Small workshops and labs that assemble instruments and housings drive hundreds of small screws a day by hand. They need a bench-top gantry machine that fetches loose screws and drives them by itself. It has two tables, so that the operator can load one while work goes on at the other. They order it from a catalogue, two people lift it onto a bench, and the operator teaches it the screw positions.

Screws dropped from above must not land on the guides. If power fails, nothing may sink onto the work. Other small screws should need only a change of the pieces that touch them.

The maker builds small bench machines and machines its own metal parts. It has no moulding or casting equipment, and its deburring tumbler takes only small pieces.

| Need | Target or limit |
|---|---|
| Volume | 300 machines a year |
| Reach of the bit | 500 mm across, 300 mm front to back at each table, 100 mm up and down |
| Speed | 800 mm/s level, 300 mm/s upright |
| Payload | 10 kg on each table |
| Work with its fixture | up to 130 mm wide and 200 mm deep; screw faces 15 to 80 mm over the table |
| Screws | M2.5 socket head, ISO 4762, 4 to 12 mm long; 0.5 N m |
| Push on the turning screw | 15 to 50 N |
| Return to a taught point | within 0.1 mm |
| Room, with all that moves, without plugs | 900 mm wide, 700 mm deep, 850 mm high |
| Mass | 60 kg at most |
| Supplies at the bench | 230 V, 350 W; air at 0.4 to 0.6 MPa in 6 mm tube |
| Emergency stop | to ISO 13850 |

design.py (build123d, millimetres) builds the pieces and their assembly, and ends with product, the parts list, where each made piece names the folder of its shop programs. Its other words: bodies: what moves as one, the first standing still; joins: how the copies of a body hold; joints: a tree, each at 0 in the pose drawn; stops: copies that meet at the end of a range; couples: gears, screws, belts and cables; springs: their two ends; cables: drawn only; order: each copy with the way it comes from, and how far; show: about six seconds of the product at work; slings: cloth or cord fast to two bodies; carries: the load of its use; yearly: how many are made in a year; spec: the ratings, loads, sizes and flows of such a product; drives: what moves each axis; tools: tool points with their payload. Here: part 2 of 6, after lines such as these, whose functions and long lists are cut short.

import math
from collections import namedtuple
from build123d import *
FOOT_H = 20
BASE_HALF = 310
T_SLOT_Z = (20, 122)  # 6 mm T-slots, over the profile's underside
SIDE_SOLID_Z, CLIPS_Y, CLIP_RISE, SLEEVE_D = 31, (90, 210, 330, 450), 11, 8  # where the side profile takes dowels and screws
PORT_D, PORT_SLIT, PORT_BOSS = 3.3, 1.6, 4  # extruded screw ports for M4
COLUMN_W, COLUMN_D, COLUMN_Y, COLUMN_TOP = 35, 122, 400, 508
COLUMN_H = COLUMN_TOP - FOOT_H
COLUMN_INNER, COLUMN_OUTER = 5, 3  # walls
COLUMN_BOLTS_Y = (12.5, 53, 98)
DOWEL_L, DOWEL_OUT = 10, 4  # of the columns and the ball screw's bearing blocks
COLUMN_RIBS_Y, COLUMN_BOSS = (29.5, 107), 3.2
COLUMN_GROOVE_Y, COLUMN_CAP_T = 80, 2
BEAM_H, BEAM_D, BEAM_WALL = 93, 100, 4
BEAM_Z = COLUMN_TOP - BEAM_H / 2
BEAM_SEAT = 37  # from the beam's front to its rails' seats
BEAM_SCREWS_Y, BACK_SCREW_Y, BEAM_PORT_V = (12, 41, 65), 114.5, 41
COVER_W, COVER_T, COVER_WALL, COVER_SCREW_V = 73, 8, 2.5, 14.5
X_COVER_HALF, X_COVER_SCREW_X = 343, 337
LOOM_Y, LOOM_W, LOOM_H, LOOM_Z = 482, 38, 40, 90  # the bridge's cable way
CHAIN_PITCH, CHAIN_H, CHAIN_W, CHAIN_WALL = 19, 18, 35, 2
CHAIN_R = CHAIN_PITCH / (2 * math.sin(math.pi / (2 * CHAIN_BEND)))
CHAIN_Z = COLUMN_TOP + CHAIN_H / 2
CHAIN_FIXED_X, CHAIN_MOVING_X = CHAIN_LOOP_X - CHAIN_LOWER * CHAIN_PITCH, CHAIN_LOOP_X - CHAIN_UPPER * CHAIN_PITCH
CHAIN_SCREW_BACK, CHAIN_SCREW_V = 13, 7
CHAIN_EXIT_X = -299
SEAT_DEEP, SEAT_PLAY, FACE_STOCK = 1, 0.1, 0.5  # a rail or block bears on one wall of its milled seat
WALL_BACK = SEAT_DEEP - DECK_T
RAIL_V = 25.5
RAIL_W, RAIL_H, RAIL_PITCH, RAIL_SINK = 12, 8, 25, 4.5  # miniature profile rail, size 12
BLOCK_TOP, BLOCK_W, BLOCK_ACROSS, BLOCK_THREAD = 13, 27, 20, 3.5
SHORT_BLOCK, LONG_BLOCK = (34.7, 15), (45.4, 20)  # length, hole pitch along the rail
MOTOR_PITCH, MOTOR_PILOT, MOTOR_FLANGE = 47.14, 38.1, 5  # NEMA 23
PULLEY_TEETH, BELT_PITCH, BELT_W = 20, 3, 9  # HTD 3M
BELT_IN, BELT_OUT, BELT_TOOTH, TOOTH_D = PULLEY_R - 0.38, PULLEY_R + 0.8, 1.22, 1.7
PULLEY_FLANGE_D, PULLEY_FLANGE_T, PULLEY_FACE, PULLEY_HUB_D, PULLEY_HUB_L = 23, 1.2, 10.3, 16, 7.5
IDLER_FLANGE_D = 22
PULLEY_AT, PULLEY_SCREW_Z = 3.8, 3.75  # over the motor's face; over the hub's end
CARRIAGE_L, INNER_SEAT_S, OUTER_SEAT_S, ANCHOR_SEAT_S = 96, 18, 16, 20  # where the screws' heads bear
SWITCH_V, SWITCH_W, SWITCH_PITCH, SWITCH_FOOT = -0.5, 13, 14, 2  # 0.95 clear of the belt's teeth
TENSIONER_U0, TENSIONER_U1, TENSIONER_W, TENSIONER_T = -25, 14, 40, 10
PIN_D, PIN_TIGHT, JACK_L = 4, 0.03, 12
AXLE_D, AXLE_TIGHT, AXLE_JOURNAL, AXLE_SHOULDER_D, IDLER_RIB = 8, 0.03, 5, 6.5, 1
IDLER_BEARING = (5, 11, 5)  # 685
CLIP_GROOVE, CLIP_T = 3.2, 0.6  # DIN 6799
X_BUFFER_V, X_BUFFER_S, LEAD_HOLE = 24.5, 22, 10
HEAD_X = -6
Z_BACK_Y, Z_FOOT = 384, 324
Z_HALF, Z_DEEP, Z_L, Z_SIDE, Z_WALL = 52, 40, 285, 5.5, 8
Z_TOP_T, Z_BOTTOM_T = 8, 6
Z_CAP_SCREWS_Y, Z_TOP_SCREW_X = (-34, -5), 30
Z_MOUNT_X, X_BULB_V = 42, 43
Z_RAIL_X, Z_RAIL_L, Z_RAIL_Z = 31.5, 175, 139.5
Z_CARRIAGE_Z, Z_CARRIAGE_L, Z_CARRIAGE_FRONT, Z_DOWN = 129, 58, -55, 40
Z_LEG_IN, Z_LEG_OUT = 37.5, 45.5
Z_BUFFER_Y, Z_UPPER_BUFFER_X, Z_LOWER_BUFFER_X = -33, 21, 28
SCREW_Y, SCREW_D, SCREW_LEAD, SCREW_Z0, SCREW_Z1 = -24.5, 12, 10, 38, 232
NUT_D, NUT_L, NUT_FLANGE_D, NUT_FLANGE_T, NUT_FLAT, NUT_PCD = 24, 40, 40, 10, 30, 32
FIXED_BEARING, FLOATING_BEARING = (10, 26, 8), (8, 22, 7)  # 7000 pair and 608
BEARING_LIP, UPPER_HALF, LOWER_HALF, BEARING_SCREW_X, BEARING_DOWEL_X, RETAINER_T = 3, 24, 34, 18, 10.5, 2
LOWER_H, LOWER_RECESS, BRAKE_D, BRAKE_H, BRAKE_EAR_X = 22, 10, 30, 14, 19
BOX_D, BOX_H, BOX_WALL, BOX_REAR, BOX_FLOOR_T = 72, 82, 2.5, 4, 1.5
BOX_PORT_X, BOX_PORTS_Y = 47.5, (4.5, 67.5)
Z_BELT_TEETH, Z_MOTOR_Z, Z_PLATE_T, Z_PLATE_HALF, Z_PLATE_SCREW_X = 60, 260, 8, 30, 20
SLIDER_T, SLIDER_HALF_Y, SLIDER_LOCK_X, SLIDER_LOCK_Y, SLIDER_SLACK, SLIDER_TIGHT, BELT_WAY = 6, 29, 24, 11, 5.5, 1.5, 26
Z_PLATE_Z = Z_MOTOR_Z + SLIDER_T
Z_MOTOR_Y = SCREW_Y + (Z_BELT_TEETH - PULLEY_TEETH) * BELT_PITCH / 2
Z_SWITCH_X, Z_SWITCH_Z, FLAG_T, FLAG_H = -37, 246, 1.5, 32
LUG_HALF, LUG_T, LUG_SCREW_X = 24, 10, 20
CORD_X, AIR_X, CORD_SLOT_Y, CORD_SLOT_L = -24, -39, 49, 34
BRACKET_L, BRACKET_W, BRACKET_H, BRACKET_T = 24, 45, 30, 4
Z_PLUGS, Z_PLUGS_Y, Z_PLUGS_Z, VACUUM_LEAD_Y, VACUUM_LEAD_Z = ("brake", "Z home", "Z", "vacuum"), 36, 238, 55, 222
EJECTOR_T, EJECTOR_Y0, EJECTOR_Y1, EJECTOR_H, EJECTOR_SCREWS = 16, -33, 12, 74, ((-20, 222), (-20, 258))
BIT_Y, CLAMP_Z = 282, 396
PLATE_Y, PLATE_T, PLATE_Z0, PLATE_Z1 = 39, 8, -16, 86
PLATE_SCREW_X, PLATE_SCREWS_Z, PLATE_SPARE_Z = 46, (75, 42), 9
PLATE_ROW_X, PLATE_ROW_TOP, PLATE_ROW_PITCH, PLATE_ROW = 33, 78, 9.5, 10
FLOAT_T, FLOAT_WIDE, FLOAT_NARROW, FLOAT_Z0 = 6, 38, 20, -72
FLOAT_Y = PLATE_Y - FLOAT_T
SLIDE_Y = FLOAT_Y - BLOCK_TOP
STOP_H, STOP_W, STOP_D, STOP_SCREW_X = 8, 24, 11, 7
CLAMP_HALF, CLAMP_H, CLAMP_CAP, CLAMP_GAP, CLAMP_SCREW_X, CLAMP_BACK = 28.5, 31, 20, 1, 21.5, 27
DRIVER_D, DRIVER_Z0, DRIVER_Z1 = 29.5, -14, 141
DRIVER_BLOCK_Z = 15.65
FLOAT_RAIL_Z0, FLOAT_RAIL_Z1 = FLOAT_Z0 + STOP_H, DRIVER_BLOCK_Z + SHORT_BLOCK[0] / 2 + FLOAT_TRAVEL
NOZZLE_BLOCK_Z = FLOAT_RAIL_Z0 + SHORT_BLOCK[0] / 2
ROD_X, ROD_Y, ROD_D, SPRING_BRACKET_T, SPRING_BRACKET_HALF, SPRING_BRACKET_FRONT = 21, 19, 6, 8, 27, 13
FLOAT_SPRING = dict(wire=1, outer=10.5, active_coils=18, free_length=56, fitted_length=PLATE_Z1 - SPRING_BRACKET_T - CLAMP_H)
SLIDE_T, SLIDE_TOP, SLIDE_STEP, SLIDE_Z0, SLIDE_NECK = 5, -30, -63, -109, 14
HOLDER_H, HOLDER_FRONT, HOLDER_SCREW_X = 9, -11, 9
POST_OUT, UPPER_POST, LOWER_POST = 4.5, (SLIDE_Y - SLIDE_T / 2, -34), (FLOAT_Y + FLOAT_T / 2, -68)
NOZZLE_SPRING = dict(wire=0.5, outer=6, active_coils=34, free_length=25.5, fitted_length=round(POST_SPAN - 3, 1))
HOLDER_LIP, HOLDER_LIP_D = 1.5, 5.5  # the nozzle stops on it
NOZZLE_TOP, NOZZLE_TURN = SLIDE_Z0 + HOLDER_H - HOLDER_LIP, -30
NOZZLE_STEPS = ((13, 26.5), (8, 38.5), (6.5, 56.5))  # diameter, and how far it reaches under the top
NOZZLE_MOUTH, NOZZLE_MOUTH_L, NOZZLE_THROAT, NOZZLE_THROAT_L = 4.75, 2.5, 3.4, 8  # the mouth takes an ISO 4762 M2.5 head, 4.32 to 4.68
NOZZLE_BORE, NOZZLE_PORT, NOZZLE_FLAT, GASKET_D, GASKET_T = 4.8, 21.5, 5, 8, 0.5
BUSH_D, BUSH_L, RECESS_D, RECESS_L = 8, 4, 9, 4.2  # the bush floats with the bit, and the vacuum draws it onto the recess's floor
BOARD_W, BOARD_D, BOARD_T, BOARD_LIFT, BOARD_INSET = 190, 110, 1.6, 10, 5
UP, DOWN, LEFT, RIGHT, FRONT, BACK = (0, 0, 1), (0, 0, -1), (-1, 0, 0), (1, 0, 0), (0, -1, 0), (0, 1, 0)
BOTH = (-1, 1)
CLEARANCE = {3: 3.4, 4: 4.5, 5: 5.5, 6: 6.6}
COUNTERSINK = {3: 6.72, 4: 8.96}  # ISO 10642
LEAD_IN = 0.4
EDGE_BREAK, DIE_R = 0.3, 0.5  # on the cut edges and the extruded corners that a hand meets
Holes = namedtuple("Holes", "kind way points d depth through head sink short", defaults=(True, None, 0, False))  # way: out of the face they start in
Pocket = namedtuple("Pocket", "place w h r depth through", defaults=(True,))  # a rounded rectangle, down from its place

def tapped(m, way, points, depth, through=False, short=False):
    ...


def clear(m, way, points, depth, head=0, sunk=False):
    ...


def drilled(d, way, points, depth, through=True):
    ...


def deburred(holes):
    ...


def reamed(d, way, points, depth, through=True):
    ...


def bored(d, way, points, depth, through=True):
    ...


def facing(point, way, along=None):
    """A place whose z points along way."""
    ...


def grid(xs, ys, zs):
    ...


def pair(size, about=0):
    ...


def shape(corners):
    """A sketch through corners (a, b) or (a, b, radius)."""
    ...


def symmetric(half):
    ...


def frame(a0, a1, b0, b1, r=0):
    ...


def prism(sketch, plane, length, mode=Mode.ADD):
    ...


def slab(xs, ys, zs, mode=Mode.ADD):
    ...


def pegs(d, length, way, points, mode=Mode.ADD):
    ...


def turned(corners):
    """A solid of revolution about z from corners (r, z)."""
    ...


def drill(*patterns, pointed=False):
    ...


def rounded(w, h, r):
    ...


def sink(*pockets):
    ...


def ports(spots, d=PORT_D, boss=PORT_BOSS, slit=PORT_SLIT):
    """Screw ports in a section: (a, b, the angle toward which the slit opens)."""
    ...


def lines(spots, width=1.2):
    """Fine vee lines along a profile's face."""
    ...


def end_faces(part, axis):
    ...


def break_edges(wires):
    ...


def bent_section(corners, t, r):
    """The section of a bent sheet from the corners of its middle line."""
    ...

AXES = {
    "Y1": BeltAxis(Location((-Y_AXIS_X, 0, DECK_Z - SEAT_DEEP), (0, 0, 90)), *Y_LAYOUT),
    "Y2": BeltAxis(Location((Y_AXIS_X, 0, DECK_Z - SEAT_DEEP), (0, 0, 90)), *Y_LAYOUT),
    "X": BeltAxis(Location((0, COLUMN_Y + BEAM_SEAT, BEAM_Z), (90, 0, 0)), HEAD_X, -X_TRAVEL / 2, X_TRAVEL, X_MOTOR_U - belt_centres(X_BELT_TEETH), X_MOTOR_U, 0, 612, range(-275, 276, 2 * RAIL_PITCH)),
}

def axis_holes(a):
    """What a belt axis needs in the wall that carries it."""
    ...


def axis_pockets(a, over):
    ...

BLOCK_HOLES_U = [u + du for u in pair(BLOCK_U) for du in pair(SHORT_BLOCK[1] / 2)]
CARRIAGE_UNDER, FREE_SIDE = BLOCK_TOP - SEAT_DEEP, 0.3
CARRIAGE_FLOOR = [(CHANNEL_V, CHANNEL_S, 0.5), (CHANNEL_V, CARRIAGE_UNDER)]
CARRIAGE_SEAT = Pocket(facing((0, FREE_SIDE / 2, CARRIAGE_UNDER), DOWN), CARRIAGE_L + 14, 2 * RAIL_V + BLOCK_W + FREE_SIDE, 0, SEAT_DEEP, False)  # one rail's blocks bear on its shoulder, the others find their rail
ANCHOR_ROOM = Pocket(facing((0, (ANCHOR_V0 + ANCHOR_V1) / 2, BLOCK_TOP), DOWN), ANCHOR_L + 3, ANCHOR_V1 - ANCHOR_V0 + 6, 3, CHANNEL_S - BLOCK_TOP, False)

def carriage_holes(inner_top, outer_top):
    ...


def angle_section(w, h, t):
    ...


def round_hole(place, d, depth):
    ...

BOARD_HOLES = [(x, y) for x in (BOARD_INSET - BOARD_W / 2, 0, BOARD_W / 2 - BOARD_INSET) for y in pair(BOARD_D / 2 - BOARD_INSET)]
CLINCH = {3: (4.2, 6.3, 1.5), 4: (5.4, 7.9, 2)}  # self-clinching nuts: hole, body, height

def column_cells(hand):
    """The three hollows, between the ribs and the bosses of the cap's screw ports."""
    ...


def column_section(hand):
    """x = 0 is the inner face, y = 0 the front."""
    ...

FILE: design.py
def column_holes(hand):
    out, beam = (hand, 0, 0), BEAM_Z - FOOT_H
    bolts = lambda x: grid([hand * x], COLUMN_BOLTS_Y, T_SLOT_Z)
    screws = lambda x: grid([hand * x], (*BEAM_SCREWS_Y, BACK_SCREW_Y), pair(BEAM_PORT_V, beam))
    return {
        "plugs": drilled(13, out, bolts(COLUMN_W), COLUMN_OUTER),
        "bolts": clear(6, out, bolts(COLUMN_INNER), COLUMN_INNER),
        "dowel": reamed(PIN_D, (-hand, 0, 0), [(0, COLUMN_BOLTS_Y[0], SIDE_SOLID_Z)], COLUMN_INNER),
        "access": deburred(drilled(7.5, out, screws(COLUMN_W), COLUMN_OUTER)),
        "beam": clear(4, out, screws(COLUMN_INNER), COLUMN_INNER),
        "cover": tapped(3, FRONT, grid([hand * (X_COVER_SCREW_X - BASE_HALF)], [0], pair(COVER_SCREW_V, beam)), 5, True),
        "cap": tapped(3, UP, grid([hand * COLUMN_W / 2], COLUMN_RIBS_Y, [COLUMN_H]), 8),
        "buffer": tapped(4, (-hand, 0, 0), grid([0], [BEAM_SEAT - X_BUFFER_S], pair(X_BUFFER_V, beam)), COLUMN_INNER, True),  # opposite the carriage's two webs
        **({"jack": deburred(drilled(7.5, out, [(hand * COLUMN_W, BEAM_SEAT - WALL_BACK + TENSIONER_T / 2, beam)], COLUMN_W))} if hand < 0 else {}),  # for the key that tightens the X belt
    }


COLUMN_LOOM = [Pocket(facing((0, LOOM_Y - COLUMN_Y, z - FOOT_H), RIGHT), LOOM_W, LOOM_H, 10, COLUMN_INNER) for z in (LOOM_Z, BEAM_Z)]


def dowel_slot(at, way, along, depth):
    """The second dowel of a pair only clocks the piece: its slot points at the first one"""
    return Pocket(facing(at, way, along), PIN_D + 2, PIN_D, PIN_D / 2, depth)


def column_slot(hand):
    return dowel_slot((0, COLUMN_BOLTS_Y[2], SIDE_SOLID_Z), (-hand, 0, 0), BACK, COLUMN_INNER)


def column(hand):
    with BuildPart() as post:
        prism(column_section(hand), Plane.XY, COLUMN_H)
        break_edges(face.outer_wire() for face in end_faces(post, Axis.Z))
        with BuildSketch():  # the hollows lie open at the foot, where a hand lifts the machine
            add(column_cells(hand))
            offset(amount=EDGE_BREAK, kind=Kind.INTERSECTION)
        extrude(amount=EDGE_BREAK, taper=45, mode=Mode.SUBTRACT)
        drill(*column_holes(hand).values())
        sink(column_slot(hand))
        if hand < 0:
            sink(*COLUMN_LOOM)
    return post.part


def make_right_column():
    return column(1)


def make_left_column():
    return column(-1)


COLUMN_CAP_OUTLINE = frame(*pair(COLUMN_W / 2), 0, COLUMN_D, 1.5)
COLUMN_CAP_HOLES = clear(3, UP, grid([0], COLUMN_RIBS_Y, [COLUMN_CAP_T]), COLUMN_CAP_T)


def make_column_cap():
    with BuildPart() as cap:
        prism(shape(COLUMN_CAP_OUTLINE), Plane.XY, COLUMN_CAP_T)
        drill(COLUMN_CAP_HOLES)
    return cap.part


def beam_s(y):
    return COLUMN_Y + BEAM_SEAT - y


BEAM_PLANE = Plane.YZ.offset(-BASE_HALF)
BEAM_HOLES = {
    **axis_holes(AXES["X"]),
    **{end: tapped(4, (end, 0, 0), grid([end * BASE_HALF], pair(BEAM_PORT_V), [BEAM_SEAT - y for y in BEAM_SCREWS_Y]), 12) for end in BOTH},
    "chain": tapped(4, BACK, grid([CHAIN_FIXED_X - CHAIN_SCREW_BACK], [BEAM_H / 2], pair(CHAIN_SCREW_V, beam_s(LOOM_Y))), BEAM_WALL, True),
}
BEAM_POCKETS = axis_pockets(AXES["X"], 24)
BEAM_LOOM = Pocket(facing((CHAIN_EXIT_X + 1, BEAM_H / 2, beam_s(LOOM_Y)), BACK), 20, 26, 4, BEAM_WALL)
BEAM_GAPS = [Pocket(Location((0, v, BEAM_SEAT - BEAM_SCREWS_Y[0] + PORT_BOSS + 1)), CARRIAGE_L + 28, 2 * PORT_BOSS, PORT_BOSS, 2 * PORT_BOSS + 2, False)
             for v in pair(BEAM_H / 2 - BEAM_WALL - PORT_BOSS - 0.3)]  # the carriage goes in through these gaps in the front screw ports


def beam_section():
    """An H on its side: rails and belt lie before the web, motor and cables behind it."""
    out, inner = BEAM_H / 2, BEAM_H / 2 - BEAM_WALL
    with BuildSketch() as section:
        add(shape(symmetric([(inner, SEAT_DEEP, 2), (inner, BEAM_SEAT, 0.5), (out, BEAM_SEAT, 1), (out, BEAM_SEAT - BEAM_D, DIE_R), (inner, BEAM_SEAT - BEAM_D, DIE_R), (inner, WALL_BACK, 2)])))
        ports([(hand * BEAM_PORT_V, BEAM_SEAT - y, 90 + 90 * hand) for hand in BOTH for y in BEAM_SCREWS_Y[::2]])
    return section.sketch


def make_beam():
    with BuildPart() as beam:
        prism(beam_section(), BEAM_PLANE, 2 * BASE_HALF)
        sink(*BEAM_POCKETS, *BEAM_GAPS, BEAM_LOOM)
        drill(*BEAM_HOLES.values())
    return beam.part


BACK_COVER_HOLES = [tapped(4, (end, 0, 0), grid([end * BASE_HALF], pair(BEAM_PORT_V), [BEAM_SEAT - BACK_SCREW_Y]), 12) for end in BOTH]
BACK_COVER_S = (BEAM_SEAT - BEAM_D - 0.3, BEAM_SEAT - COLUMN_D)
BACK_COVER_SKIN = symmetric([(BEAM_H / 2, BACK_COVER_S[0], DIE_R), (BEAM_H / 2, BACK_COVER_S[1], 1.5)])


def beam_back_section():
    inner, (front, back) = BEAM_H / 2 - 3, BACK_COVER_S
    with BuildSketch() as section:
        add(shape(symmetric([(inner, back + COVER_WALL, 1), (inner, front, DIE_R), *BACK_COVER_SKIN[:2]])))
        ports([(hand * BEAM_PORT_V, BEAM_SEAT - BACK_SCREW_Y, 90 + 90 * hand) for hand in BOTH])
    return section.sketch


def make_beam_back_cover():
    with BuildPart() as cover:
        prism(shape(BACK_COVER_SKIN), BEAM_PLANE, 2 * BASE_HALF)
        break_edges(face.outer_wire() for face in end_faces(cover, Axis.X))
        prism(beam_back_section(), BEAM_PLANE, 2 * BASE_HALF, Mode.INTERSECT)
        drill(*BACK_COVER_HOLES)
    return cover.part


def cover_section():
    """The front covers of X and Z come from one die."""
    half, under = COVER_W / 2, COVER_T - COVER_WALL
    rib = [(COVER_SCREW_V - 3.5, under, 1), (COVER_SCREW_V - 3.5, 0), (COVER_SCREW_V + 3.5, 0), (COVER_SCREW_V + 3.5, under, 1)]
    with BuildSketch() as section:
        add(shape(symmetric([*rib, (half - 5, under, 1), (half - 2.5, 3.5), (half - 2.5, 0, DIE_R), (half, 0, DIE_R), (half, 5, 1.5), (half - 4, COVER_T, 3)])))
        lines([(v, COVER_T) for v in pair(30)], 1)
    return section.sketch


def cover_holes(us):
    return clear(3, UP, grid(us, pair(COVER_SCREW_V), [COVER_T]), COVER_T)


def front_cover(length, holes, open_ends=False):
    with BuildPart() as cover:
        prism(cover_section(), Plane.YZ.offset(-length / 2), length)
        if open_ends:
            break_edges(face.outer_wire() for face in end_faces(cover, Axis.X))
        drill(holes)
    return cover.part


X_COVER_HOLES, Z_COVER_HOLES = cover_holes(pair(X_COVER_SCREW_X)), cover_holes(pair(Z_L / 2 - LUG_T / 2))
Z_COVER_L = Z_L - 0.6


def make_x_cover():
    return front_cover(2 * X_COVER_HALF, X_COVER_HOLES, open_ends=True)


def make_z_cover():
    return front_cover(Z_COVER_L, Z_COVER_HOLES)


X_FACE_S = beam_s(Z_BACK_Y)
X_PAD_S, X_PLATE_S, X_WING_S = 20, 22, (30, BEAM_SEAT - 1)
X_CARRIAGE_HOLES = {
    "access": drilled(6, UP, grid(BLOCK_HOLES_U, pair(RAIL_V + BLOCK_ACROSS / 2), [X_WING_S[1]]), X_WING_S[1] - X_WING_S[0]),
    **carriage_holes(X_PLATE_S, X_PAD_S),
    "Z housing": tapped(4, UP, grid(pair(Z_MOUNT_X), pair(X_BULB_V), [X_FACE_S]), 10),
}


def x_carriage_section(stock=0):
    """Its two legs reach through the slots over and under the cover."""
    leg_in, leg_out, bulb, neck, face = 38.5, 41.5, 47.5, BEAM_SEAT + 1, X_FACE_S + stock
    return shape(symmetric([*CARRIAGE_FLOOR, (leg_out, CARRIAGE_UNDER), (leg_out, X_PAD_S), (28, X_PAD_S, 1), (28, X_WING_S[0], 1), (leg_out, X_WING_S[0], 1), (leg_out, neck, 0.5), (bulb, neck, 0.5),
                            (bulb, face), (leg_in, face), (leg_in, X_WING_S[1]), (21, X_WING_S[1], 2), (21, X_PLATE_S, 1)]))


def make_x_carriage():
    with BuildPart() as carriage:
        prism(x_carriage_section(), Plane.YZ.offset(-CARRIAGE_L / 2), CARRIAGE_L)
        sink(CARRIAGE_SEAT, ANCHOR_ROOM)
        drill(*X_CARRIAGE_HOLES.values())
    return carriage.part


# ---------------------------------------------------------------- Z unit
Z_SEAT_Y = SEAT_DEEP - Z_WALL
Z_BLOCK_Y = Z_SEAT_Y - BLOCK_TOP
Z_CAP_X = Z_HALF - Z_SIDE / 2
UPPER_Z0, UPPER_H = SCREW_Z1 - BEARING_LIP, BEARING_LIP + 2 * FIXED_BEARING[2] - 0.1  # the retainer clamps the outer rings
LOWER_Z0 = SCREW_Z0 - FLOATING_BEARING[2] - BEARING_LIP
BEARING_SCREW_Z, BRAKE_LEAD_Z, Z_LEAD_X, Z_LEAD_Z = 8, 244, -39, 271
BEARING_ROWS = (LOWER_Z0 + BEARING_SCREW_Z, UPPER_Z0 + BEARING_SCREW_Z)
Z_HOUSING_HOLES = {
    "rail": tapped(3, FRONT, grid(pair(Z_RAIL_X), [Z_SEAT_Y], [Z_RAIL_Z + k * RAIL_PITCH for k in (-3, -1, 1, 3)]), -Z_SEAT_Y, True),
    "mount": clear(4, FRONT, grid(pair(Z_MOUNT_X), [-Z_WALL], pair(X_BULB_V, BEAM_Z - Z_FOOT)), Z_WALL, 4.3),
    "motor plate": clear(4, FRONT, grid(pair(Z_PLATE_SCREW_X), [Z_SEAT_Y], [Z_PLATE_Z + Z_PLATE_T / 2]), -Z_SEAT_Y, 4),
    "switch": tapped(3, FRONT, grid([Z_SWITCH_X], [-Z_WALL], pair(SWITCH_PITCH / 2, Z_SWITCH_Z)), Z_WALL, True),
    "lead": drilled(LEAD_HOLE, FRONT, [(Z_LEAD_X, -Z_WALL, Z_LEAD_Z)], Z_WALL),
    "blocks": clear(4, BACK, grid(pair(BEARING_SCREW_X), [0], BEARING_ROWS), -Z_SEAT_Y, 4),
    "dowels": reamed(PIN_D, FRONT, grid([-BEARING_DOWEL_X], [Z_SEAT_Y], BEARING_ROWS), -Z_SEAT_Y),
    "ejector": tapped(4, LEFT, [(-Z_HALF, y, z) for y, z in EJECTOR_SCREWS], Z_SIDE, True),
    "top": tapped(3, UP, grid(pair(Z_TOP_SCREW_X), [-Z_WALL / 2], [Z_L]), 8),
    "bottom": tapped(3, DOWN, grid(pair(Z_CAP_X), Z_CAP_SCREWS_Y, [0]), 8),
}
Z_RAIL_SEATS = [Pocket(facing((x + SEAT_PLAY / 2, -Z_WALL, Z_RAIL_Z), FRONT), RAIL_W + SEAT_PLAY, Z_RAIL_L + 8, 3.5, SEAT_DEEP, False) for x in pair(Z_RAIL_X)]
Z_BLOCK_SEATS = [Pocket(facing((0, -Z_WALL, (z0 + z1) / 2), FRONT), 2 * half + 1, z1 - z0, 4, SEAT_DEEP, False)
                 for half, z0, z1 in ((LOWER_HALF, -5, LOWER_Z0 + LOWER_H + 4), (UPPER_HALF, UPPER_Z0 - 4, Z_L + 5))]  # level with the rails' seats
Z_DOWEL_SLOTS = [dowel_slot((BEARING_DOWEL_X, Z_SEAT_Y, z), FRONT, RIGHT, -Z_SEAT_Y) for z in BEARING_ROWS]
Z_HOUSING_WAYS = [Pocket(facing((0, -Z_WALL, Z_L), FRONT), BELT_WAY, 28, 4, Z_WALL), Pocket(facing((0, -Z_WALL, BRAKE_LEAD_Z), FRONT), 10, 20, 5, Z_WALL)]  # for belt and brake lead


def z_housing_section():
    inner = Z_HALF - Z_SIDE
    with BuildSketch() as section:
        add(shape(symmetric([(2.25, 4.5 - Z_WALL, 1), (2.25, -Z_WALL), (inner, -Z_WALL), (inner, -Z_DEEP, 0.5), (Z_HALF, -Z_DEEP, 1), (Z_HALF, 0, 0.5)])))  # the groove takes the brake's lead
        lines([(x, -27) for x in pair(Z_HALF)])
    return section.sketch


def make_z_housing():
    with BuildPart() as housing:
        prism(z_housing_section(), Plane.XY, Z_L)
        sink(*Z_RAIL_SEATS, *Z_BLOCK_SEATS, *Z_DOWEL_SLOTS, *Z_HOUSING_WAYS)
        drill(*Z_HOUSING_HOLES.values())
    return housing.part


NUT_SCREWS = [(NUT_PCD / 2 * math.cos(math.radians(a)), NUT_PCD / 2 * math.sin(math.radians(a))) for a in (45, 135, 225, 315)]
FLAG_SCREWS = ((-29, -35), (-29, -27))
Z_END = Z_CARRIAGE_L / 2
z_block_screws = lambda x, y, head: clear(3, FRONT, grid(pair(x), [y], pair(LONG_BLOCK[1] / 2)), Z_BLOCK_Y - y, head)
Z_CARRIAGE_HOLES = {
    "inner": z_block_screws(Z_RAIL_X - BLOCK_ACROSS / 2, -Z_DEEP, 7),
    "outer": z_block_screws(Z_RAIL_X + BLOCK_ACROSS / 2, Z_CARRIAGE_FRONT, 8),
    "head": tapped(5, FRONT, grid(pair(PLATE_SCREW_X), [Z_CARRIAGE_FRONT], [CLAMP_Z + z - Z_FOOT - Z_CARRIAGE_Z for z in PLATE_SCREWS_Z]), 9.5),
    "nut bore": bored(NUT_D, DOWN, [(0, SCREW_Y, -Z_END)], Z_CARRIAGE_L),
    "nut": tapped(4, DOWN, [(x, SCREW_Y + y, -Z_END) for x, y in NUT_SCREWS], 9),
    "lower buffer": tapped(4, DOWN, [(Z_LOWER_BUFFER_X, Z_BUFFER_Y, -Z_END)], 7),
    "upper buffer": tapped(4, UP, [(Z_UPPER_BUFFER_X, Z_BUFFER_Y, Z_END)], 7),
    "flag": tapped(3, UP, [(x, y, Z_END) for x, y in FLAG_SCREWS], 6),
}
NUT_CORE_D = NUT_D - 0.8  # as extruded
Z_CARRIAGE_UNDER, Z_SHOULDER_X = Z_BLOCK_Y + SEAT_DEEP, Z_RAIL_X - BLOCK_W / 2
Z_CARRIAGE_SEATS = [Pocket(facing((hand * (Z_HALF + inner) / 2, Z_CARRIAGE_UNDER, 0), BACK), Z_HALF - inner, Z_CARRIAGE_L + 14, 0, SEAT_DEEP, False)
                    for hand, inner in ((-1, Z_SHOULDER_X), (1, Z_SHOULDER_X - FREE_SIDE))]  # the left block bears on its shoulder


def z_carriage_section(stock=0):
    front, under = Z_CARRIAGE_FRONT - stock, Z_CARRIAGE_UNDER
    with BuildSketch() as section:
        add(shape(symmetric([(17, -9, 3), (17, under), (Z_LEG_OUT, under), (Z_LEG_OUT, -Z_DEEP - 1, 0.5), (Z_HALF, -Z_DEEP - 1, 0.5), (Z_HALF, front), (Z_LEG_IN, front), (Z_LEG_IN, -Z_DEEP, 0.5)])))
        with Locations((0, SCREW_Y)):
            Circle(NUT_CORE_D / 2, mode=Mode.SUBTRACT)
    return section.sketch


def make_z_carriage():
    with BuildPart() as carriage:
        prism(z_carriage_section(), Plane.XY.offset(-Z_END), Z_CARRIAGE_L)
        sink(*Z_CARRIAGE_SEATS)
        drill(*Z_CARRIAGE_HOLES.values())
    return carriage.part


BEARING_BACK, BEARING_FRONT = Z_SEAT_Y - SCREW_Y, -Z_DEEP - SCREW_Y
RETAINER_SCREWS = ((-18.5, 0), (18.5, 0))
BEARING_BLOCK_HOLES = {
    "housing": tapped(4, BACK, grid(pair(BEARING_SCREW_X), [BEARING_BACK], [BEARING_SCREW_Z]), 8.1),
    "dowels": reamed(PIN_D - PIN_TIGHT, BACK, grid(pair(BEARING_DOWEL_X), [BEARING_BACK], [BEARING_SCREW_Z]), DOWEL_OUT + 1, False),
}
UPPER_OUTLINE = frame(*pair(UPPER_HALF), BEARING_FRONT, BEARING_BACK, 1)
UPPER_HOLES = {
    "lip": Holes("bore", UP, [(0, 0, UPPER_H)], 21, UPPER_H),
    "seat": bored(FIXED_BEARING[1], UP, [(0, 0, UPPER_H)], UPPER_H - BEARING_LIP, False),
    "retainer": tapped(3, UP, [(x, y, UPPER_H) for x, y in RETAINER_SCREWS], 7),
    **BEARING_BLOCK_HOLES,
}


def make_upper_bearing_block():
    with BuildPart() as block:
        prism(shape(UPPER_OUTLINE), Plane.XY, UPPER_H)
        drill(*UPPER_HOLES.values())
    return block.part


RETAINER_OUTLINE = frame(*pair(UPPER_HALF), BEARING_FRONT, BEARING_BACK - 1, 2)
RETAINER_HOLES = [drilled(21, UP, [(0, 0, RETAINER_T)], RETAINER_T), clear(3, UP, [(x, y, RETAINER_T) for x, y in RETAINER_SCREWS], RETAINER_T)]


def make_bearing_retainer():
    with BuildPart() as plate:
        prism(shape(RETAINER_OUTLINE), Plane.XY, RETAINER_T)
        drill(*RETAINER_HOLES)
    return plate.part


LOWER_OUTLINE = frame(*pair(LOWER_HALF), BEARING_FRONT, BEARING_BACK, 1)
LOWER_POCKET = Pocket(Location((0, 0, LOWER_H)), NUT_FLANGE_D + 4, 60, 0, LOWER_RECESS, False)  # room for the nut's screws
LOWER_HOLES = {
    "lip": Holes("bore", UP, [(0, 0, LOWER_H - LOWER_RECESS)], 18, LOWER_H - LOWER_RECESS),
    "seat": bored(FLOATING_BEARING[1], UP, [(0, 0, LOWER_H - LOWER_RECESS)], LOWER_H - LOWER_RECESS - BEARING_LIP + 0.5, False),  # the outer ring floats
    "brake": tapped(3, DOWN, grid(pair(BRAKE_EAR_X), [0], [0]), 6.5),
    **BEARING_BLOCK_HOLES,
}


def make_lower_bearing_block():
    with BuildPart() as block:
        prism(shape(LOWER_OUTLINE), Plane.XY, LOWER_H)
        sink(LOWER_POCKET)
        drill(*LOWER_HOLES.values())
    return block.part


Z_PLATE_OUTLINE = symmetric([(Z_PLATE_HALF, 0), (Z_PLATE_HALF, Z_MOTOR_Y + SLIDER_HALF_Y, 3)])
Z_PLATE_HOLES = tapped(4, FRONT, grid(pair(Z_PLATE_SCREW_X), [0], [Z_PLATE_T / 2]), 10.1)
Z_PLATE_WAY = Pocket(Location((0, (Z_MOTOR_Y + SLIDER_TIGHT) / 2, Z_PLATE_T)), BELT_WAY, Z_MOTOR_Y + SLIDER_TIGHT + BELT_WAY, BELT_WAY / 2, Z_PLATE_T)
Z_PLATE_SLOTS = [Pocket(Location((x, y + (SLIDER_TIGHT - SLIDER_SLACK) / 2, Z_PLATE_T)), CLEARANCE[4], CLEARANCE[4] + SLIDER_SLACK + SLIDER_TIGHT, CLEARANCE[4] / 2, Z_PLATE_T)
                 for x in pair(SLIDER_LOCK_X) for y in pair(SLIDER_LOCK_Y, Z_MOTOR_Y)]


def make_z_motor_plate():
    """The motor's slider hangs in its slots: forward to take the belt, back to tighten it."""
    with BuildPart() as plate:
        prism(shape(Z_PLATE_OUTLINE), Plane.XY, Z_PLATE_T)
        sink(Z_PLATE_WAY, *Z_PLATE_SLOTS)
        drill(Z_PLATE_HOLES)
    return plate.part


SLIDER_OUTLINE = frame(*pair(Z_PLATE_HALF), *pair(SLIDER_HALF_Y), 3)
SLIDER_HOLES = {
    "pilot": Holes("bore", UP, [(0, 0, SLIDER_T)], MOTOR_PILOT + 0.1, SLIDER_T),
    "motor": tapped(4, UP, grid(pair(MOTOR_PITCH / 2), pair(MOTOR_PITCH / 2), [SLIDER_T]), SLIDER_T, True),
    "locks": tapped(4, UP, grid(pair(SLIDER_LOCK_X), pair(SLIDER_LOCK_Y), [SLIDER_T]), SLIDER_T, True),
}


def make_z_motor_slider():
    with BuildPart() as slider:
        prism(shape(SLIDER_OUTLINE), Plane.XY, SLIDER_T)
        drill(*SLIDER_HOLES.values())
    return slider.part


FLAG_R, FLAG_Y = 1.5, (-39, -23)
FLAG_FOOT_X = -24
FLAG_HOLES = clear(3, UP, [(x, y, FLAG_T) for x, y in FLAG_SCREWS], FLAG_T)
FLAG_BLADE = [(FLAG_Y[1], FLAG_H - 10), (-15.7, FLAG_H - 10), (-15.7, FLAG_H), (FLAG_Y[1], FLAG_H)]


def make_z_flag():
    with BuildPart() as flag:
        prism(bent_section([(FLAG_FOOT_X, FLAG_T / 2), (Z_SWITCH_X, FLAG_T / 2), (Z_SWITCH_X, FLAG_H)], FLAG_T, FLAG_R), Plane.XZ.offset(-FLAG_Y[1]), FLAG_Y[1] - FLAG_Y[0])
        prism(shape(FLAG_BLADE), Plane.YZ.offset(Z_SWITCH_X - FLAG_T / 2), FLAG_T)
        drill(FLAG_HOLES)
    return flag.part


BOX_Z0 = Z_L - BOX_H
BRACKET_X = CHAIN_MOVING_X - CHAIN_SCREW_BACK - HEAD_X
BRACKET_Z = CHAIN_Z + 2 * CHAIN_R - CHAIN_H / 2 - Z_FOOT
box_ports = lambda z: grid(pair(BOX_PORT_X), BOX_PORTS_Y, [z])
BOX_HOLES = {
    "top": tapped(3, UP, box_ports(BOX_H), 8),
    "floor": tapped(3, DOWN, box_ports(0), 8),
    "bracket": tapped(4, BACK, grid(pair(6, BRACKET_X), [BOX_D], [BRACKET_Z - 20 - BOX_Z0]), BOX_REAR, True),
    "switch lead": drilled(LEAD_HOLE, LEFT, [(-Z_HALF, VACUUM_LEAD_Y, VACUUM_LEAD_Z - BOX_Z0)], BOX_WALL),
}
BOX_LOOM = Pocket(facing((-30, BOX_D, BOX_H), BACK), 26, 32, 4, BOX_REAR)


def z_box_section():
    with BuildSketch() as section:
        add(shape(symmetric([(Z_HALF - BOX_WALL, BOX_D - BOX_REAR), (Z_HALF - BOX_WALL, 0.3), (Z_HALF, 0.3), (Z_HALF, BOX_D, 1.5)])))
        ports([(hand * BOX_PORT_X, y, 90 + hand * turn) for hand in BOTH for y, turn in zip(BOX_PORTS_Y, (90, 135))], 2.5, 3.4, 1.3)
        lines([(x, y) for x in pair(Z_HALF) for y in (8, BOX_D - 8)], 1)
    return section.sketch


def make_z_motor_box():
    with BuildPart() as box:
        prism(z_box_section(), Plane.XY, BOX_H)
        sink(BOX_LOOM)
        drill(*BOX_HOLES.values())
    return box.part


BOX_FLOOR_OUTLINE = frame(*pair(Z_HALF), 0.3, BOX_D, 1.5)
BOX_FLOOR_HOLES = clear(3, DOWN, box_ports(0), BOX_FLOOR_T)
BOX_FLOOR_VENTS = [Pocket(Location((x, BOX_D / 2, BOX_FLOOR_T)), 3, 44, 1.5, BOX_FLOOR_T) for x in (-42, -36, 36, 42)]


def make_z_box_floor():
    with BuildPart() as floor:
        prism(shape(BOX_FLOOR_OUTLINE), Plane.XY, BOX_FLOOR_T)
        sink(*BOX_FLOOR_VENTS)
        drill(BOX_FLOOR_HOLES)
    return floor.part

LUG_Y = -Z_DEEP - 1


def z_cap_outline(back):
    return symmetric([(COVER_W / 2, LUG_Y - COVER_T, 4), (COVER_W / 2, -Z_DEEP, 3.5), (Z_HALF, -Z_DEEP, 1), (Z_HALF, back, 1)])


lug_screws = lambda z: grid(pair(LUG_SCREW_X), [LUG_Y + LUG_T / 2], [z])
Z_TOP_HOLES = {
    "housing": clear(3, UP, grid(pair(Z_TOP_SCREW_X), [-Z_WALL / 2], [Z_TOP_T]) + box_ports(Z_TOP_T), Z_TOP_T, sunk=True),
    "lug": clear(3, UP, lug_screws(Z_TOP_T), Z_TOP_T, sunk=True),
}
Z_TOP_SLOTS = [Pocket(Location((x, CORD_SLOT_Y, Z_TOP_T)), 10, CORD_SLOT_L, 5, Z_TOP_T) for x in (CORD_X, AIR_X)]
Z_BOTTOM_HOLES = {"housing": clear(3, DOWN, grid(pair(Z_CAP_X), Z_CAP_SCREWS_Y, [0]), Z_BOTTOM_T), "lug": clear(3, DOWN, lug_screws(0), Z_BOTTOM_T, sunk=True)}


def make_z_top_cap():
    with BuildPart() as cap:
        prism(shape(z_cap_outline(BOX_D)), Plane.XY, Z_TOP_T)
        sink(*Z_TOP_SLOTS)
        drill(*Z_TOP_HOLES.values())
    return cap.part


def make_z_bottom_cap():
    with BuildPart() as cap:
        prism(shape(z_cap_outline(0)), Plane.XY, Z_BOTTOM_T)
        drill(*Z_BOTTOM_HOLES.values())
    return cap.part


LUG_OUTLINE = frame(*pair(LUG_HALF), LUG_Y, LUG_Y + LUG_T)
LUG_SCALLOP = round_hole(Location((0, SCREW_Y, LUG_T)), PULLEY_FLANGE_D + 3, LUG_T)
LUG_HOLES = {"cap": tapped(3, UP, lug_screws(LUG_T), LUG_T, True), "cover": tapped(3, FRONT, grid(pair(COVER_SCREW_V), [LUG_Y], [LUG_T / 2]), LUG_T, True)}


def make_cover_lug():
    with BuildPart() as lug:
        prism(shape(LUG_OUTLINE), Plane.XY, LUG_T)
        sink(LUG_SCALLOP)
        drill(*LUG_HOLES.values())
    return lug.part


BRACKET_HOLES = {
    "box": clear(4, BACK, grid(pair(6), [BRACKET_T], [-20]), BRACKET_T),
    "chain": tapped(4, UP, grid([0], pair(CHAIN_SCREW_V, LOOM_Y - Z_BACK_Y - BOX_D), [0]), BRACKET_T, True),
}


def make_chain_bracket():
    with BuildPart() as bracket:
        prism(angle_section(BRACKET_W, BRACKET_H, BRACKET_T), Plane.YZ.offset(-BRACKET_L / 2), BRACKET_L)
        drill(*BRACKET_HOLES.values())
    return bracket.part


# ---------------------------------------------------------------- head
def upright(y):
    """The plane of a head plate's back; it is extruded toward the front."""
    return Plane.XZ.offset(-y)


HEAD_PLATE_OUTLINE = frame(*pair(Z_HALF), PLATE_Z0, PLATE_Z1, 5)
HEAD_PLATE_HOLES = {
    "carriage": clear(5, FRONT, grid(pair(PLATE_SCREW_X), [PLATE_Y], PLATE_SCREWS_Z), PLATE_T, 4.5),
    "spare": clear(5, FRONT, grid(pair(PLATE_SCREW_X), [PLATE_Y], [PLATE_SPARE_Z]), PLATE_T, 4.5),
    "row": tapped(4, FRONT, grid(pair(PLATE_ROW_X), [PLATE_Y], [PLATE_ROW_TOP - k * PLATE_ROW_PITCH for k in range(PLATE_ROW)]), PLATE_T, True),
}


def make_head_plate():
    with BuildPart() as plate:
        prism(shape(HEAD_PLATE_OUTLINE), upright(PLATE_Y + PLATE_T), PLATE_T)
        drill(*HEAD_PLATE_HOLES.values())
    return plate.part


FLOAT_RAIL_L, FLOAT_RAIL_Z = FLOAT_RAIL_Z1 - FLOAT_RAIL_Z0, (FLOAT_RAIL_Z0 + FLOAT_RAIL_Z1) / 2
STOPS_Z = (FLOAT_RAIL_Z0 - STOP_H / 2, FLOAT_RAIL_Z1 + STOP_H / 2)
BRACKET_MID = PLATE_Z1 - SPRING_BRACKET_T / 2
FLOAT_OUTLINE = symmetric([(FLOAT_NARROW, FLOAT_Z0, 1), (FLOAT_NARROW, CLAMP_H, 5), (FLOAT_WIDE, CLAMP_H, 4), (FLOAT_WIDE, PLATE_Z1, 4)])
FLOAT_HOLES = {
    "plate": clear(4, FRONT, grid(pair(PLATE_ROW_X), [FLOAT_Y], (PLATE_ROW_TOP, PLATE_ROW_TOP - 2 * PLATE_ROW_PITCH)), FLOAT_T, 3),
    "rail": tapped(3, FRONT, grid([0], [FLOAT_Y], [FLOAT_RAIL_Z + k * RAIL_PITCH for k in range(-2, 3)]), FLOAT_T, True),
    "stops": clear(3, BACK, grid(pair(STOP_SCREW_X), [PLATE_Y], STOPS_Z), FLOAT_T, sunk=True),
    "bracket": clear(3, BACK, grid(pair(11), [PLATE_Y], [BRACKET_MID - 0.5]), FLOAT_T, sunk=True),
    **{hand: tapped(3, (hand, 0, 0), [(hand * FLOAT_NARROW, *LOWER_POST)], 5.5) for hand in BOTH},
}


def make_float_base():
    with BuildPart() as base:
        prism(shape(FLOAT_OUTLINE), upright(PLATE_Y), FLOAT_T)
        drill(*FLOAT_HOLES.values())
    return base.part


STOP_OUTLINE = frame(*pair(STOP_W / 2), *pair(STOP_H / 2))
STOP_HOLES = tapped(3, BACK, grid(pair(STOP_SCREW_X), [0], [0]), STOP_D, True)


def make_float_stop():
    with BuildPart() as stop:
        prism(shape(STOP_OUTLINE), upright(0), STOP_D)
        drill(STOP_HOLES)
    return stop.part


SPRING_BRACKET_OUTLINE = symmetric([(SPRING_BRACKET_HALF, SPRING_BRACKET_FRONT, 3), (SPRING_BRACKET_HALF, FLOAT_Y)])
SPRING_BRACKET_SCALLOP = round_hole(Location((0, 0, PLATE_Z1)), 42, SPRING_BRACKET_T)
SPRING_BRACKET_HOLES = {
    "rods": drilled(ROD_D + 0.5, UP, grid(pair(ROD_X), [ROD_Y], [PLATE_Z1]), SPRING_BRACKET_T),
    "base": tapped(3, BACK, grid(pair(11), [FLOAT_Y], [BRACKET_MID - 0.5]), 7),
}


def make_spring_bracket():
    with BuildPart() as bracket:
        prism(shape(SPRING_BRACKET_OUTLINE), Plane.XY.offset(PLATE_Z1), -SPRING_BRACKET_T)
        sink(SPRING_BRACKET_SCALLOP)
        drill(*SPRING_BRACKET_HOLES.values())
    return bracket.part


CLAMP_OUTLINE = frame(*pair(CLAMP_HALF), CLAMP_GAP / 2, CLAMP_BACK, 0.5)
CLAMP_BORE = round_hole(Location((0, 0, CLAMP_H)), DRIVER_D, CLAMP_H)
CLAMP_CHANNEL = Pocket(facing((SEAT_PLAY / 2, CLAMP_BACK, CLAMP_H / 2), BACK), BLOCK_W + SEAT_PLAY, CLAMP_H + 20, 0, CLAMP_BACK - SLIDE_Y, False)  # its left wall bears on the block, as the nozzle slide's does
CLAMP_HOLES = {
    "block": Holes("drill", BACK, grid(pair(BLOCK_ACROSS / 2), [SLIDE_Y], pair(SHORT_BLOCK[1] / 2, DRIVER_BLOCK_Z)), CLEARANCE[3], 11.5),
    "cap": tapped(4, FRONT, grid(pair(CLAMP_SCREW_X), [CLAMP_GAP / 2], [CLAMP_H / 2]), 10),
    "rods": tapped(5, UP, grid(pair(ROD_X), [ROD_Y], [CLAMP_H]), 10),
}
CLAMP_SEAT_Y = SLIDE_Y - 3
CLAMP_HEADS = [Pocket(facing((x, CLAMP_GAP / 2, z), FRONT), 6.4, 6.4, 3.2, CLAMP_SEAT_Y - CLAMP_GAP / 2, False) for x, _, z in CLAMP_HOLES["block"].points]


def make_driver_clamp():
    with BuildPart() as clamp:
        prism(shape(CLAMP_OUTLINE), Plane.XY, CLAMP_H)
        sink(CLAMP_BORE, CLAMP_CHANNEL, *CLAMP_HEADS)
        drill(*CLAMP_HOLES.values())
    return clamp.part


CLAMP_CAP_OUTLINE = frame(*pair(CLAMP_HALF), -CLAMP_CAP, -CLAMP_GAP / 2, 0.5)
CLAMP_CAP_HOLES = clear(4, FRONT, grid(pair(CLAMP_SCREW_X), [-CLAMP_CAP], [CLAMP_H / 2]), CLAMP_CAP - CLAMP_GAP / 2, 4.3)


def make_clamp_cap():
    with BuildPart() as cap:
        prism(shape(CLAMP_CAP_OUTLINE), Plane.XY, CLAMP_H)
        sink(CLAMP_BORE)
        drill(CLAMP_CAP_HOLES)
    return cap.part


SLIDE_FRONT, HOLDER_Z = SLIDE_Y - SLIDE_T, SLIDE_Z0 + HOLDER_H / 2
SLIDE_OUTLINE = symmetric([(SLIDE_NECK, SLIDE_Z0), (SLIDE_NECK, SLIDE_STEP, 3.5), (FLOAT_NARROW, SLIDE_STEP, 1), (FLOAT_NARROW, SLIDE_TOP, 2)])
SLIDE_HOLES = {
    "block": clear(3, FRONT, grid(pair(BLOCK_ACROSS / 2), [SLIDE_FRONT], pair(SHORT_BLOCK[1] / 2, NOZZLE_BLOCK_Z)), SLIDE_T),
    "holder": clear(3, BACK, grid(pair(HOLDER_SCREW_X), [SLIDE_Y], [HOLDER_Z]), SLIDE_T, sunk=True),
    **{hand: tapped(3, (hand, 0, 0), [(hand * FLOAT_NARROW, *UPPER_POST)], 5.5) for hand in BOTH},
}


SLIDE_BACK, SLIDE_LAND_Z = SLIDE_Y + SEAT_DEEP, SLIDE_STEP + 1
SLIDE_SEATS = [Pocket(facing((x, SLIDE_BACK, (z0 + z1) / 2), BACK), w, z1 - z0, 0, SEAT_DEEP, False)
               for x, w, z0, z1 in ((SEAT_PLAY / 2, BLOCK_W + SEAT_PLAY, SLIDE_LAND_Z - 4, SLIDE_TOP + 4), (0, 2 * FLOAT_NARROW + 8, SLIDE_Z0 - 4, SLIDE_LAND_Z))]


def make_nozzle_slide():
    with BuildPart() as slide:
        prism(shape(SLIDE_OUTLINE), upright(SLIDE_BACK), SLIDE_T + SEAT_DEEP)
        sink(*SLIDE_SEATS)
        drill(*SLIDE_HOLES.values())
    return slide.part


NOZZLE_D = NOZZLE_STEPS[0][0]
HOLDER_OUTLINE = symmetric([(SLIDE_NECK, HOLDER_FRONT, 1), (SLIDE_NECK, SLIDE_FRONT)])
HOLDER_HOLES = {
    "nozzle": bored(NOZZLE_D, DOWN, [(0, 0, SLIDE_Z0)], HOLDER_H - HOLDER_LIP, False),
    "lip": drilled(HOLDER_LIP_D, DOWN, [(0, 0, NOZZLE_TOP)], HOLDER_LIP),
    "slide": tapped(3, BACK, grid(pair(HOLDER_SCREW_X), [SLIDE_FRONT], [HOLDER_Z]), 7.8),
    **{hand: tapped(4, (hand, 0, 0), [(hand * SLIDE_NECK, 0, HOLDER_Z)], SLIDE_NECK - NOZZLE_D / 2 + 0.5, True) for hand in BOTH},
}


def make_nozzle_holder():
    with BuildPart() as holder:
        prism(shape(HOLDER_OUTLINE), Plane.XY.offset(SLIDE_Z0), HOLDER_H)
        drill(*HOLDER_HOLES.values())
    return holder.part


NOZZLE_PLAY, NOZZLE_L = 0.04, NOZZLE_STEPS[-1][1]
(_r0, _l0), (_r1, _l1), (_r2, _l2) = [(d / 2, l) for d, l in NOZZLE_STEPS]
NOZZLE_PROFILE = [(_r0 - NOZZLE_PLAY / 2 - 0.5, 0), (_r0 - NOZZLE_PLAY / 2, -0.5), (_r0 - NOZZLE_PLAY / 2, 0.5 - _l0), (_r0 - NOZZLE_PLAY / 2 - 0.5, -_l0), (_r1, -_l0), (_r1, 1 - _l1), (_r2, -_l1), (_r2, 0.1 - _l2), (_r2 - 0.1, -_l2)]
HEAD_SEAT_Z = NOZZLE_MOUTH_L - NOZZLE_L
NOZZLE_RECESS = [(RECESS_D / 2 + 0.3, 0), (RECESS_D / 2, -0.3), (RECESS_D / 2, -RECESS_L), (NOZZLE_BORE / 2, -RECESS_L)]
NOZZLE_LIPS = [(NOZZLE_THROAT / 2, HEAD_SEAT_Z), (NOZZLE_MOUTH / 2, HEAD_SEAT_Z), (NOZZLE_MOUTH / 2, LEAD_IN - NOZZLE_L), (NOZZLE_MOUTH / 2 + LEAD_IN, -NOZZLE_L)]
NOZZLE_INSIDE = [*NOZZLE_RECESS, (NOZZLE_BORE / 2, HEAD_SEAT_Z + NOZZLE_THROAT_L + 0.4), (NOZZLE_THROAT / 2, HEAD_SEAT_Z + NOZZLE_THROAT_L), *NOZZLE_LIPS]
NOZZLE_SEAT = Pocket(facing((-NOZZLE_D / 2, 0, -NOZZLE_PORT - 0.5), LEFT), 24, 11, 0, NOZZLE_D / 2 - NOZZLE_FLAT, False)  # 8.2 wide, for the elbow's gasket
NOZZLE_PORT_HOLE = tapped(5, LEFT, [(-NOZZLE_FLAT, 0, -NOZZLE_PORT)], 5.6)  # the tap runs out across the bore


def make_nozzle():
    with BuildPart() as nozzle:
        add(turned(NOZZLE_PROFILE + NOZZLE_INSIDE[::-1]))
        sink(NOZZLE_SEAT)
        drill(NOZZLE_PORT_HOLE, pointed=True)
    return nozzle.part


def coil(spring):
    with BuildPart() as tube:
        add(turned(frame(spring["outer"] / 2 - spring["wire"], spring["outer"] / 2, 0, spring["fitted_length"])))
    return tube.part


def make_float_spring():
    return coil(FLOAT_SPRING)


def make_nozzle_spring():
    return coil(NOZZLE_SPRING)


def make_controller_board():
    with BuildPart() as board:
        prism(rounded(BOARD_W, BOARD_D, 2), Plane.XY, BOARD_T)
        drill(drilled(3.2, UP, [(x, y, BOARD_T) for x, y in BOARD_HOLES], BOARD_T))
    return board.part


# ---------------------------------------------------------------- standard parts
CAP_HEAD = {3: (5.5, 2.5), 4: (7, 3), 5: (8.5, 4), 6: (10, 5)}  # head diameter, key
BUTTON_HEAD = {3: (5.7, 1.65, 2), 4: (7.6, 2.2, 2.5)}  # head diameter, height, key
SUNK_KEY = {3: 2, 4: 2.5}


def hexagon(across, z, height, mode=Mode.ADD):
    with BuildSketch() as flat:
        RegularPolygon(across / 2, 6, major_radius=False)
    prism(flat.sketch, Plane.XY.offset(z), height, mode)


def make_screw(standard, m, length):
    r, tip = m / 2, 0.12 * m
    if standard == "ISO4762":
        d, key = CAP_HEAD[m]
        head, top, deep = [(r, 0), (d / 2, 0), (d / 2, 0.9 * m), (d / 2 - 0.09 * m, m)], m, 0.55 * m
    elif standard == "ISO7380":
        d, top, key = BUTTON_HEAD[m]
        head, deep = [(r, 0), (d / 2, 0), (d / 2, 0.15 * top), (0.45 * d, 0.42 * top), (0.35 * d, 0.78 * top), (0.23 * d, top)], 0.6 * top
    elif standard == "ISO10642":
        head, top, key, deep = [(r, r - COUNTERSINK[m] / 2), (COUNTERSINK[m] / 2, 0)], 0, SUNK_KEY[m], 0.44 * m
    else:
        head, top, key, deep = [(r, 0)], 0, m / 2, 0.39 * min(length, 6)
    with BuildPart() as screw:
        add(turned([(0, -length), (r - tip, -length), (r, tip - length), *head, (0, top)]))
        hexagon(key, top, -deep, Mode.SUBTRACT)
    return screw.part


def make_nut(m):
    across, high = {3: (5.5, 2.4), 4: (7, 3.2)}[m]
    with BuildPart() as nut:
        hexagon(across, 0, high)
        pegs(m, high, UP, [(0, 0, 0)], Mode.SUBTRACT)
    return nut.part


def make_clinch_nut(m):
    hole, body, high = CLINCH[m]
    return turned([(m / 2, -0.9), (hole / 2, -0.9), (hole / 2, 0), (body / 2, 0), (body / 2, high), (m / 2, high)])


def ring(inner, outer, height, edge=0):
    with BuildPart() as body:
        add(turned(frame(inner / 2, outer / 2, 0, height)))
        if edge:
            chamfer(body.edges().filter_by(GeomType.CIRCLE).group_by(SortBy.RADIUS)[-1], edge)
    return body.part


def bearing_ring(size, outer):
    bore, outside, width = size
    split = bore + 0.32 * (outside - bore)
    return ring(split + 0.06 * (outside - bore), outside, width, 0.2) if outer else ring(bore, split, width)


def make_dowel(d, length):
    return turned([(0, 0), (d / 2 - 0.4, 0), (d / 2, 0.4), (d / 2, length - 0.4), (d / 2 - 0.4, length), (0, length)])


def make_idler_clip():
    with BuildPart() as clip:
        add(ring(CLIP_GROOVE, 7, CLIP_T))
        slab((0, 4), pair(1.35), (0, CLIP_T), Mode.SUBTRACT)
    return clip.part


SERRATED_T, LUG_RING_T, SPRING_WASHER_T = 0.7, 0.8, 0.5


def make_jack_post():
    """For a D-sub plug's 4-40 UNC locking screw."""
    with BuildPart() as post:
        hexagon(4.75, 0, 5)
        pegs(3, 6, DOWN, [(0, 0, 0)])
        pegs(2.85, 4, DOWN, [(0, 0, 5)], Mode.SUBTRACT)
    return post.part


# ---------------------------------------------------------------- bought units
def rail_section(play=0):
    w, n, h = RAIL_W / 2 + play, RAIL_W / 2 - 1 + play, RAIL_H + play
    return shape(symmetric([(w, -play), (w, 3.6), (n, 4.6), (n, 5.4), (w, 6.4), (w, h - 0.4), (w - 0.4, h)]))


def rail_holes(length):
    count = int((length - 10) // RAIL_PITCH) + 1
    return [(k - (count - 1) / 2) * RAIL_PITCH for k in range(count)]


def make_rail(length):
    with BuildPart() as rail:
        prism(rail_section(), Plane.YZ.offset(-length / 2), length)
        drill(Holes("drill", UP, grid(rail_holes(length), [0], [RAIL_H]), 3.5, RAIL_H, True, (6, RAIL_SINK)))
    return rail.part


block_holes = lambda size: grid(pair(size[1] / 2), pair(BLOCK_ACROSS / 2), [BLOCK_TOP])


def make_block(size):
    length = size[0]
    with BuildPart() as block:
        slab(pair(length / 2 - 6.5), pair(BLOCK_W / 2), (3, BLOCK_TOP))
        slab(pair(length / 2), pair(BLOCK_W / 2 - 0.4), (3, BLOCK_TOP - 0.5))  # end caps with wipers
        prism(rail_section(0.15), Plane.YZ.offset(-length), 2 * length, Mode.SUBTRACT)
        pegs(3, BLOCK_THREAD, DOWN, block_holes(size), Mode.SUBTRACT)
    return block.part


def toothed_wheel(z, flange):
    """Twenty HTD 3M teeth between two flanges, from z up."""
    with BuildSketch() as teeth:
        Circle(BELT_IN)
        with PolarLocations(BELT_IN - 0.3, PULLEY_TEETH):
            Circle(0.98, mode=Mode.SUBTRACT)
    prism(teeth.sketch, Plane.XY.offset(z + PULLEY_FLANGE_T), PULLEY_FACE)
    pegs(flange, PULLEY_FLANGE_T, UP, [(0, 0, z), (0, 0, z + PULLEY_FLANGE_T + PULLEY_FACE)])


SHAFT_D, SHAFT_FLAT = 8, 3.5
WHEEL_L = PULLEY_FACE + 2 * PULLEY_FLANGE_T


def make_pulley():
    with BuildPart() as pulley:
        pegs(PULLEY_HUB_D, PULLEY_HUB_L, UP, [(0, 0, 0)])
        toothed_wheel(PULLEY_HUB_L, PULLEY_FLANGE_D)
        pegs(SHAFT_D, PULLEY_HUB_L + WHEEL_L, UP, [(0, 0, 0)], Mode.SUBTRACT)
        for way in (BACK, RIGHT):
            pegs(3, PULLEY_HUB_D, way, [(0, 0, PULLEY_SCREW_Z)], Mode.SUBTRACT)
    return pulley.part


def make_idler_wheel():
    with BuildPart() as wheel:
        toothed_wheel(-WHEEL_L / 2, IDLER_FLANGE_D)
        pegs(IDLER_BEARING[1] - 2, WHEEL_L, UP, [(0, 0, -WHEEL_L / 2)], Mode.SUBTRACT)
        for way in BOTH:
            pegs(IDLER_BEARING[1] - 0.01, WHEEL_L, (0, 0, way), [(0, 0, way * IDLER_RIB / 2)], Mode.SUBTRACT)
    return wheel.part


def make_belt(centres):
    with BuildPart() as belt:  # drawn to the lands between its teeth
        with BuildSketch(Plane.XY.offset(-BELT_W / 2)):
            with Locations((centres / 2, 0)):
                SlotCenterToCenter(centres, 2 * BELT_OUT)
                SlotCenterToCenter(centres, 2 * BELT_IN, mode=Mode.SUBTRACT)
        extrude(amount=BELT_W)
    return belt.part


def make_home_switch():
    with BuildPart() as switch:
        slab(pair(10.5), pair(SWITCH_W / 2), (0, SWITCH_FOOT))
        slab(pair(3.5), pair(SWITCH_W / 2), (0, 11.5))
        slab(pair(4), pair(2.5), (4.5, 12), Mode.SUBTRACT)
        slab((10.5, 13), pair(SWITCH_W / 2), (0, 4))  # where its lead leaves
        pegs(3.2, SWITCH_FOOT, UP, grid(pair(SWITCH_PITCH / 2), [0], [0]), Mode.SUBTRACT)
    return switch.part


def make_buffer(size):
    d, high = size
    return turned([(0, -5), (2, -5), (2, 0), (d / 2, 0), (d / 2, high - 1), (d / 2 - 1, high), (0, high)])


LOCK_NUT_Z, LOCK_NUT_H, JOURNAL_TOP, SCREW_END, SCREW_FOOT = SCREW_Z1 + 2 * FIXED_BEARING[2], 8, Z_MOTOR_Z + PULLEY_AT, 284, 12  # the pulley stops on the journal's top
BRAKE_Z, BRAKE_HUB_D, SCREW_TURN = LOWER_Z0 - BRAKE_H, 14, 225
FOOT_TIGHT = 0.006  # k5, under the 608


def make_ball_screw():
    r, j, e, seat = SCREW_D / 2, FIXED_BEARING[0] / 2, SHAFT_D / 2, SCREW_Z0 - FLOATING_BEARING[2]
    with BuildPart() as screw:  # the ball thread is drawn at its major diameter
        add(turned([(0, SCREW_FOOT), (e - 0.5, SCREW_FOOT), (e, SCREW_FOOT + 0.5), (e, seat - 1), (e + FOOT_TIGHT / 2, seat), (e + FOOT_TIGHT / 2, SCREW_Z0), (r, SCREW_Z0), (r, SCREW_Z1), (j, SCREW_Z1), (j, JOURNAL_TOP), (e, JOURNAL_TOP),
                    (e, SCREW_END - 0.5), (e - 0.5, SCREW_END), (0, SCREW_END)]))
        slab(pair(e), (SHAFT_FLAT, e), (JOURNAL_TOP + 1, SCREW_END), Mode.SUBTRACT)
        slab(pair(e), (SHAFT_FLAT, e), (SCREW_FOOT, LOWER_Z0 - 1), Mode.SUBTRACT)
    return screw.part


def make_ball_nut():
    """z = 0 is the face of its flange that seats."""
    with BuildPart() as nut:
        pegs(NUT_FLANGE_D, NUT_FLANGE_T, DOWN, [(0, 0, 0)])
        slab(pair(NUT_FLANGE_D), pair(NUT_FLAT / 2), (-NUT_FLANGE_T, 0), Mode.INTERSECT)
        add(turned([(0, 0), (NUT_D / 2 - 0.01, 0), (NUT_D / 2 - 0.01, NUT_L - NUT_FLANGE_T - 0.8), (NUT_D / 2 - 0.8, NUT_L - NUT_FLANGE_T), (0, NUT_L - NUT_FLANGE_T)]))
        pegs(SCREW_D + 0.4, NUT_L, UP, [(0, 0, -NUT_FLANGE_T)], Mode.SUBTRACT)
        pegs(4.5, NUT_FLANGE_T, DOWN, [(x, y, 0) for x, y in NUT_SCREWS], Mode.SUBTRACT)
    return nut.part


def make_lock_nut():
    with BuildPart() as nut:
        pegs(14, 3, UP, [(0, 0, 0)])
        hexagon(14, 3, LOCK_NUT_H - 3)
        pegs(FIXED_BEARING[0], LOCK_NUT_H, UP, [(0, 0, 0)], Mode.SUBTRACT)
    return nut.part
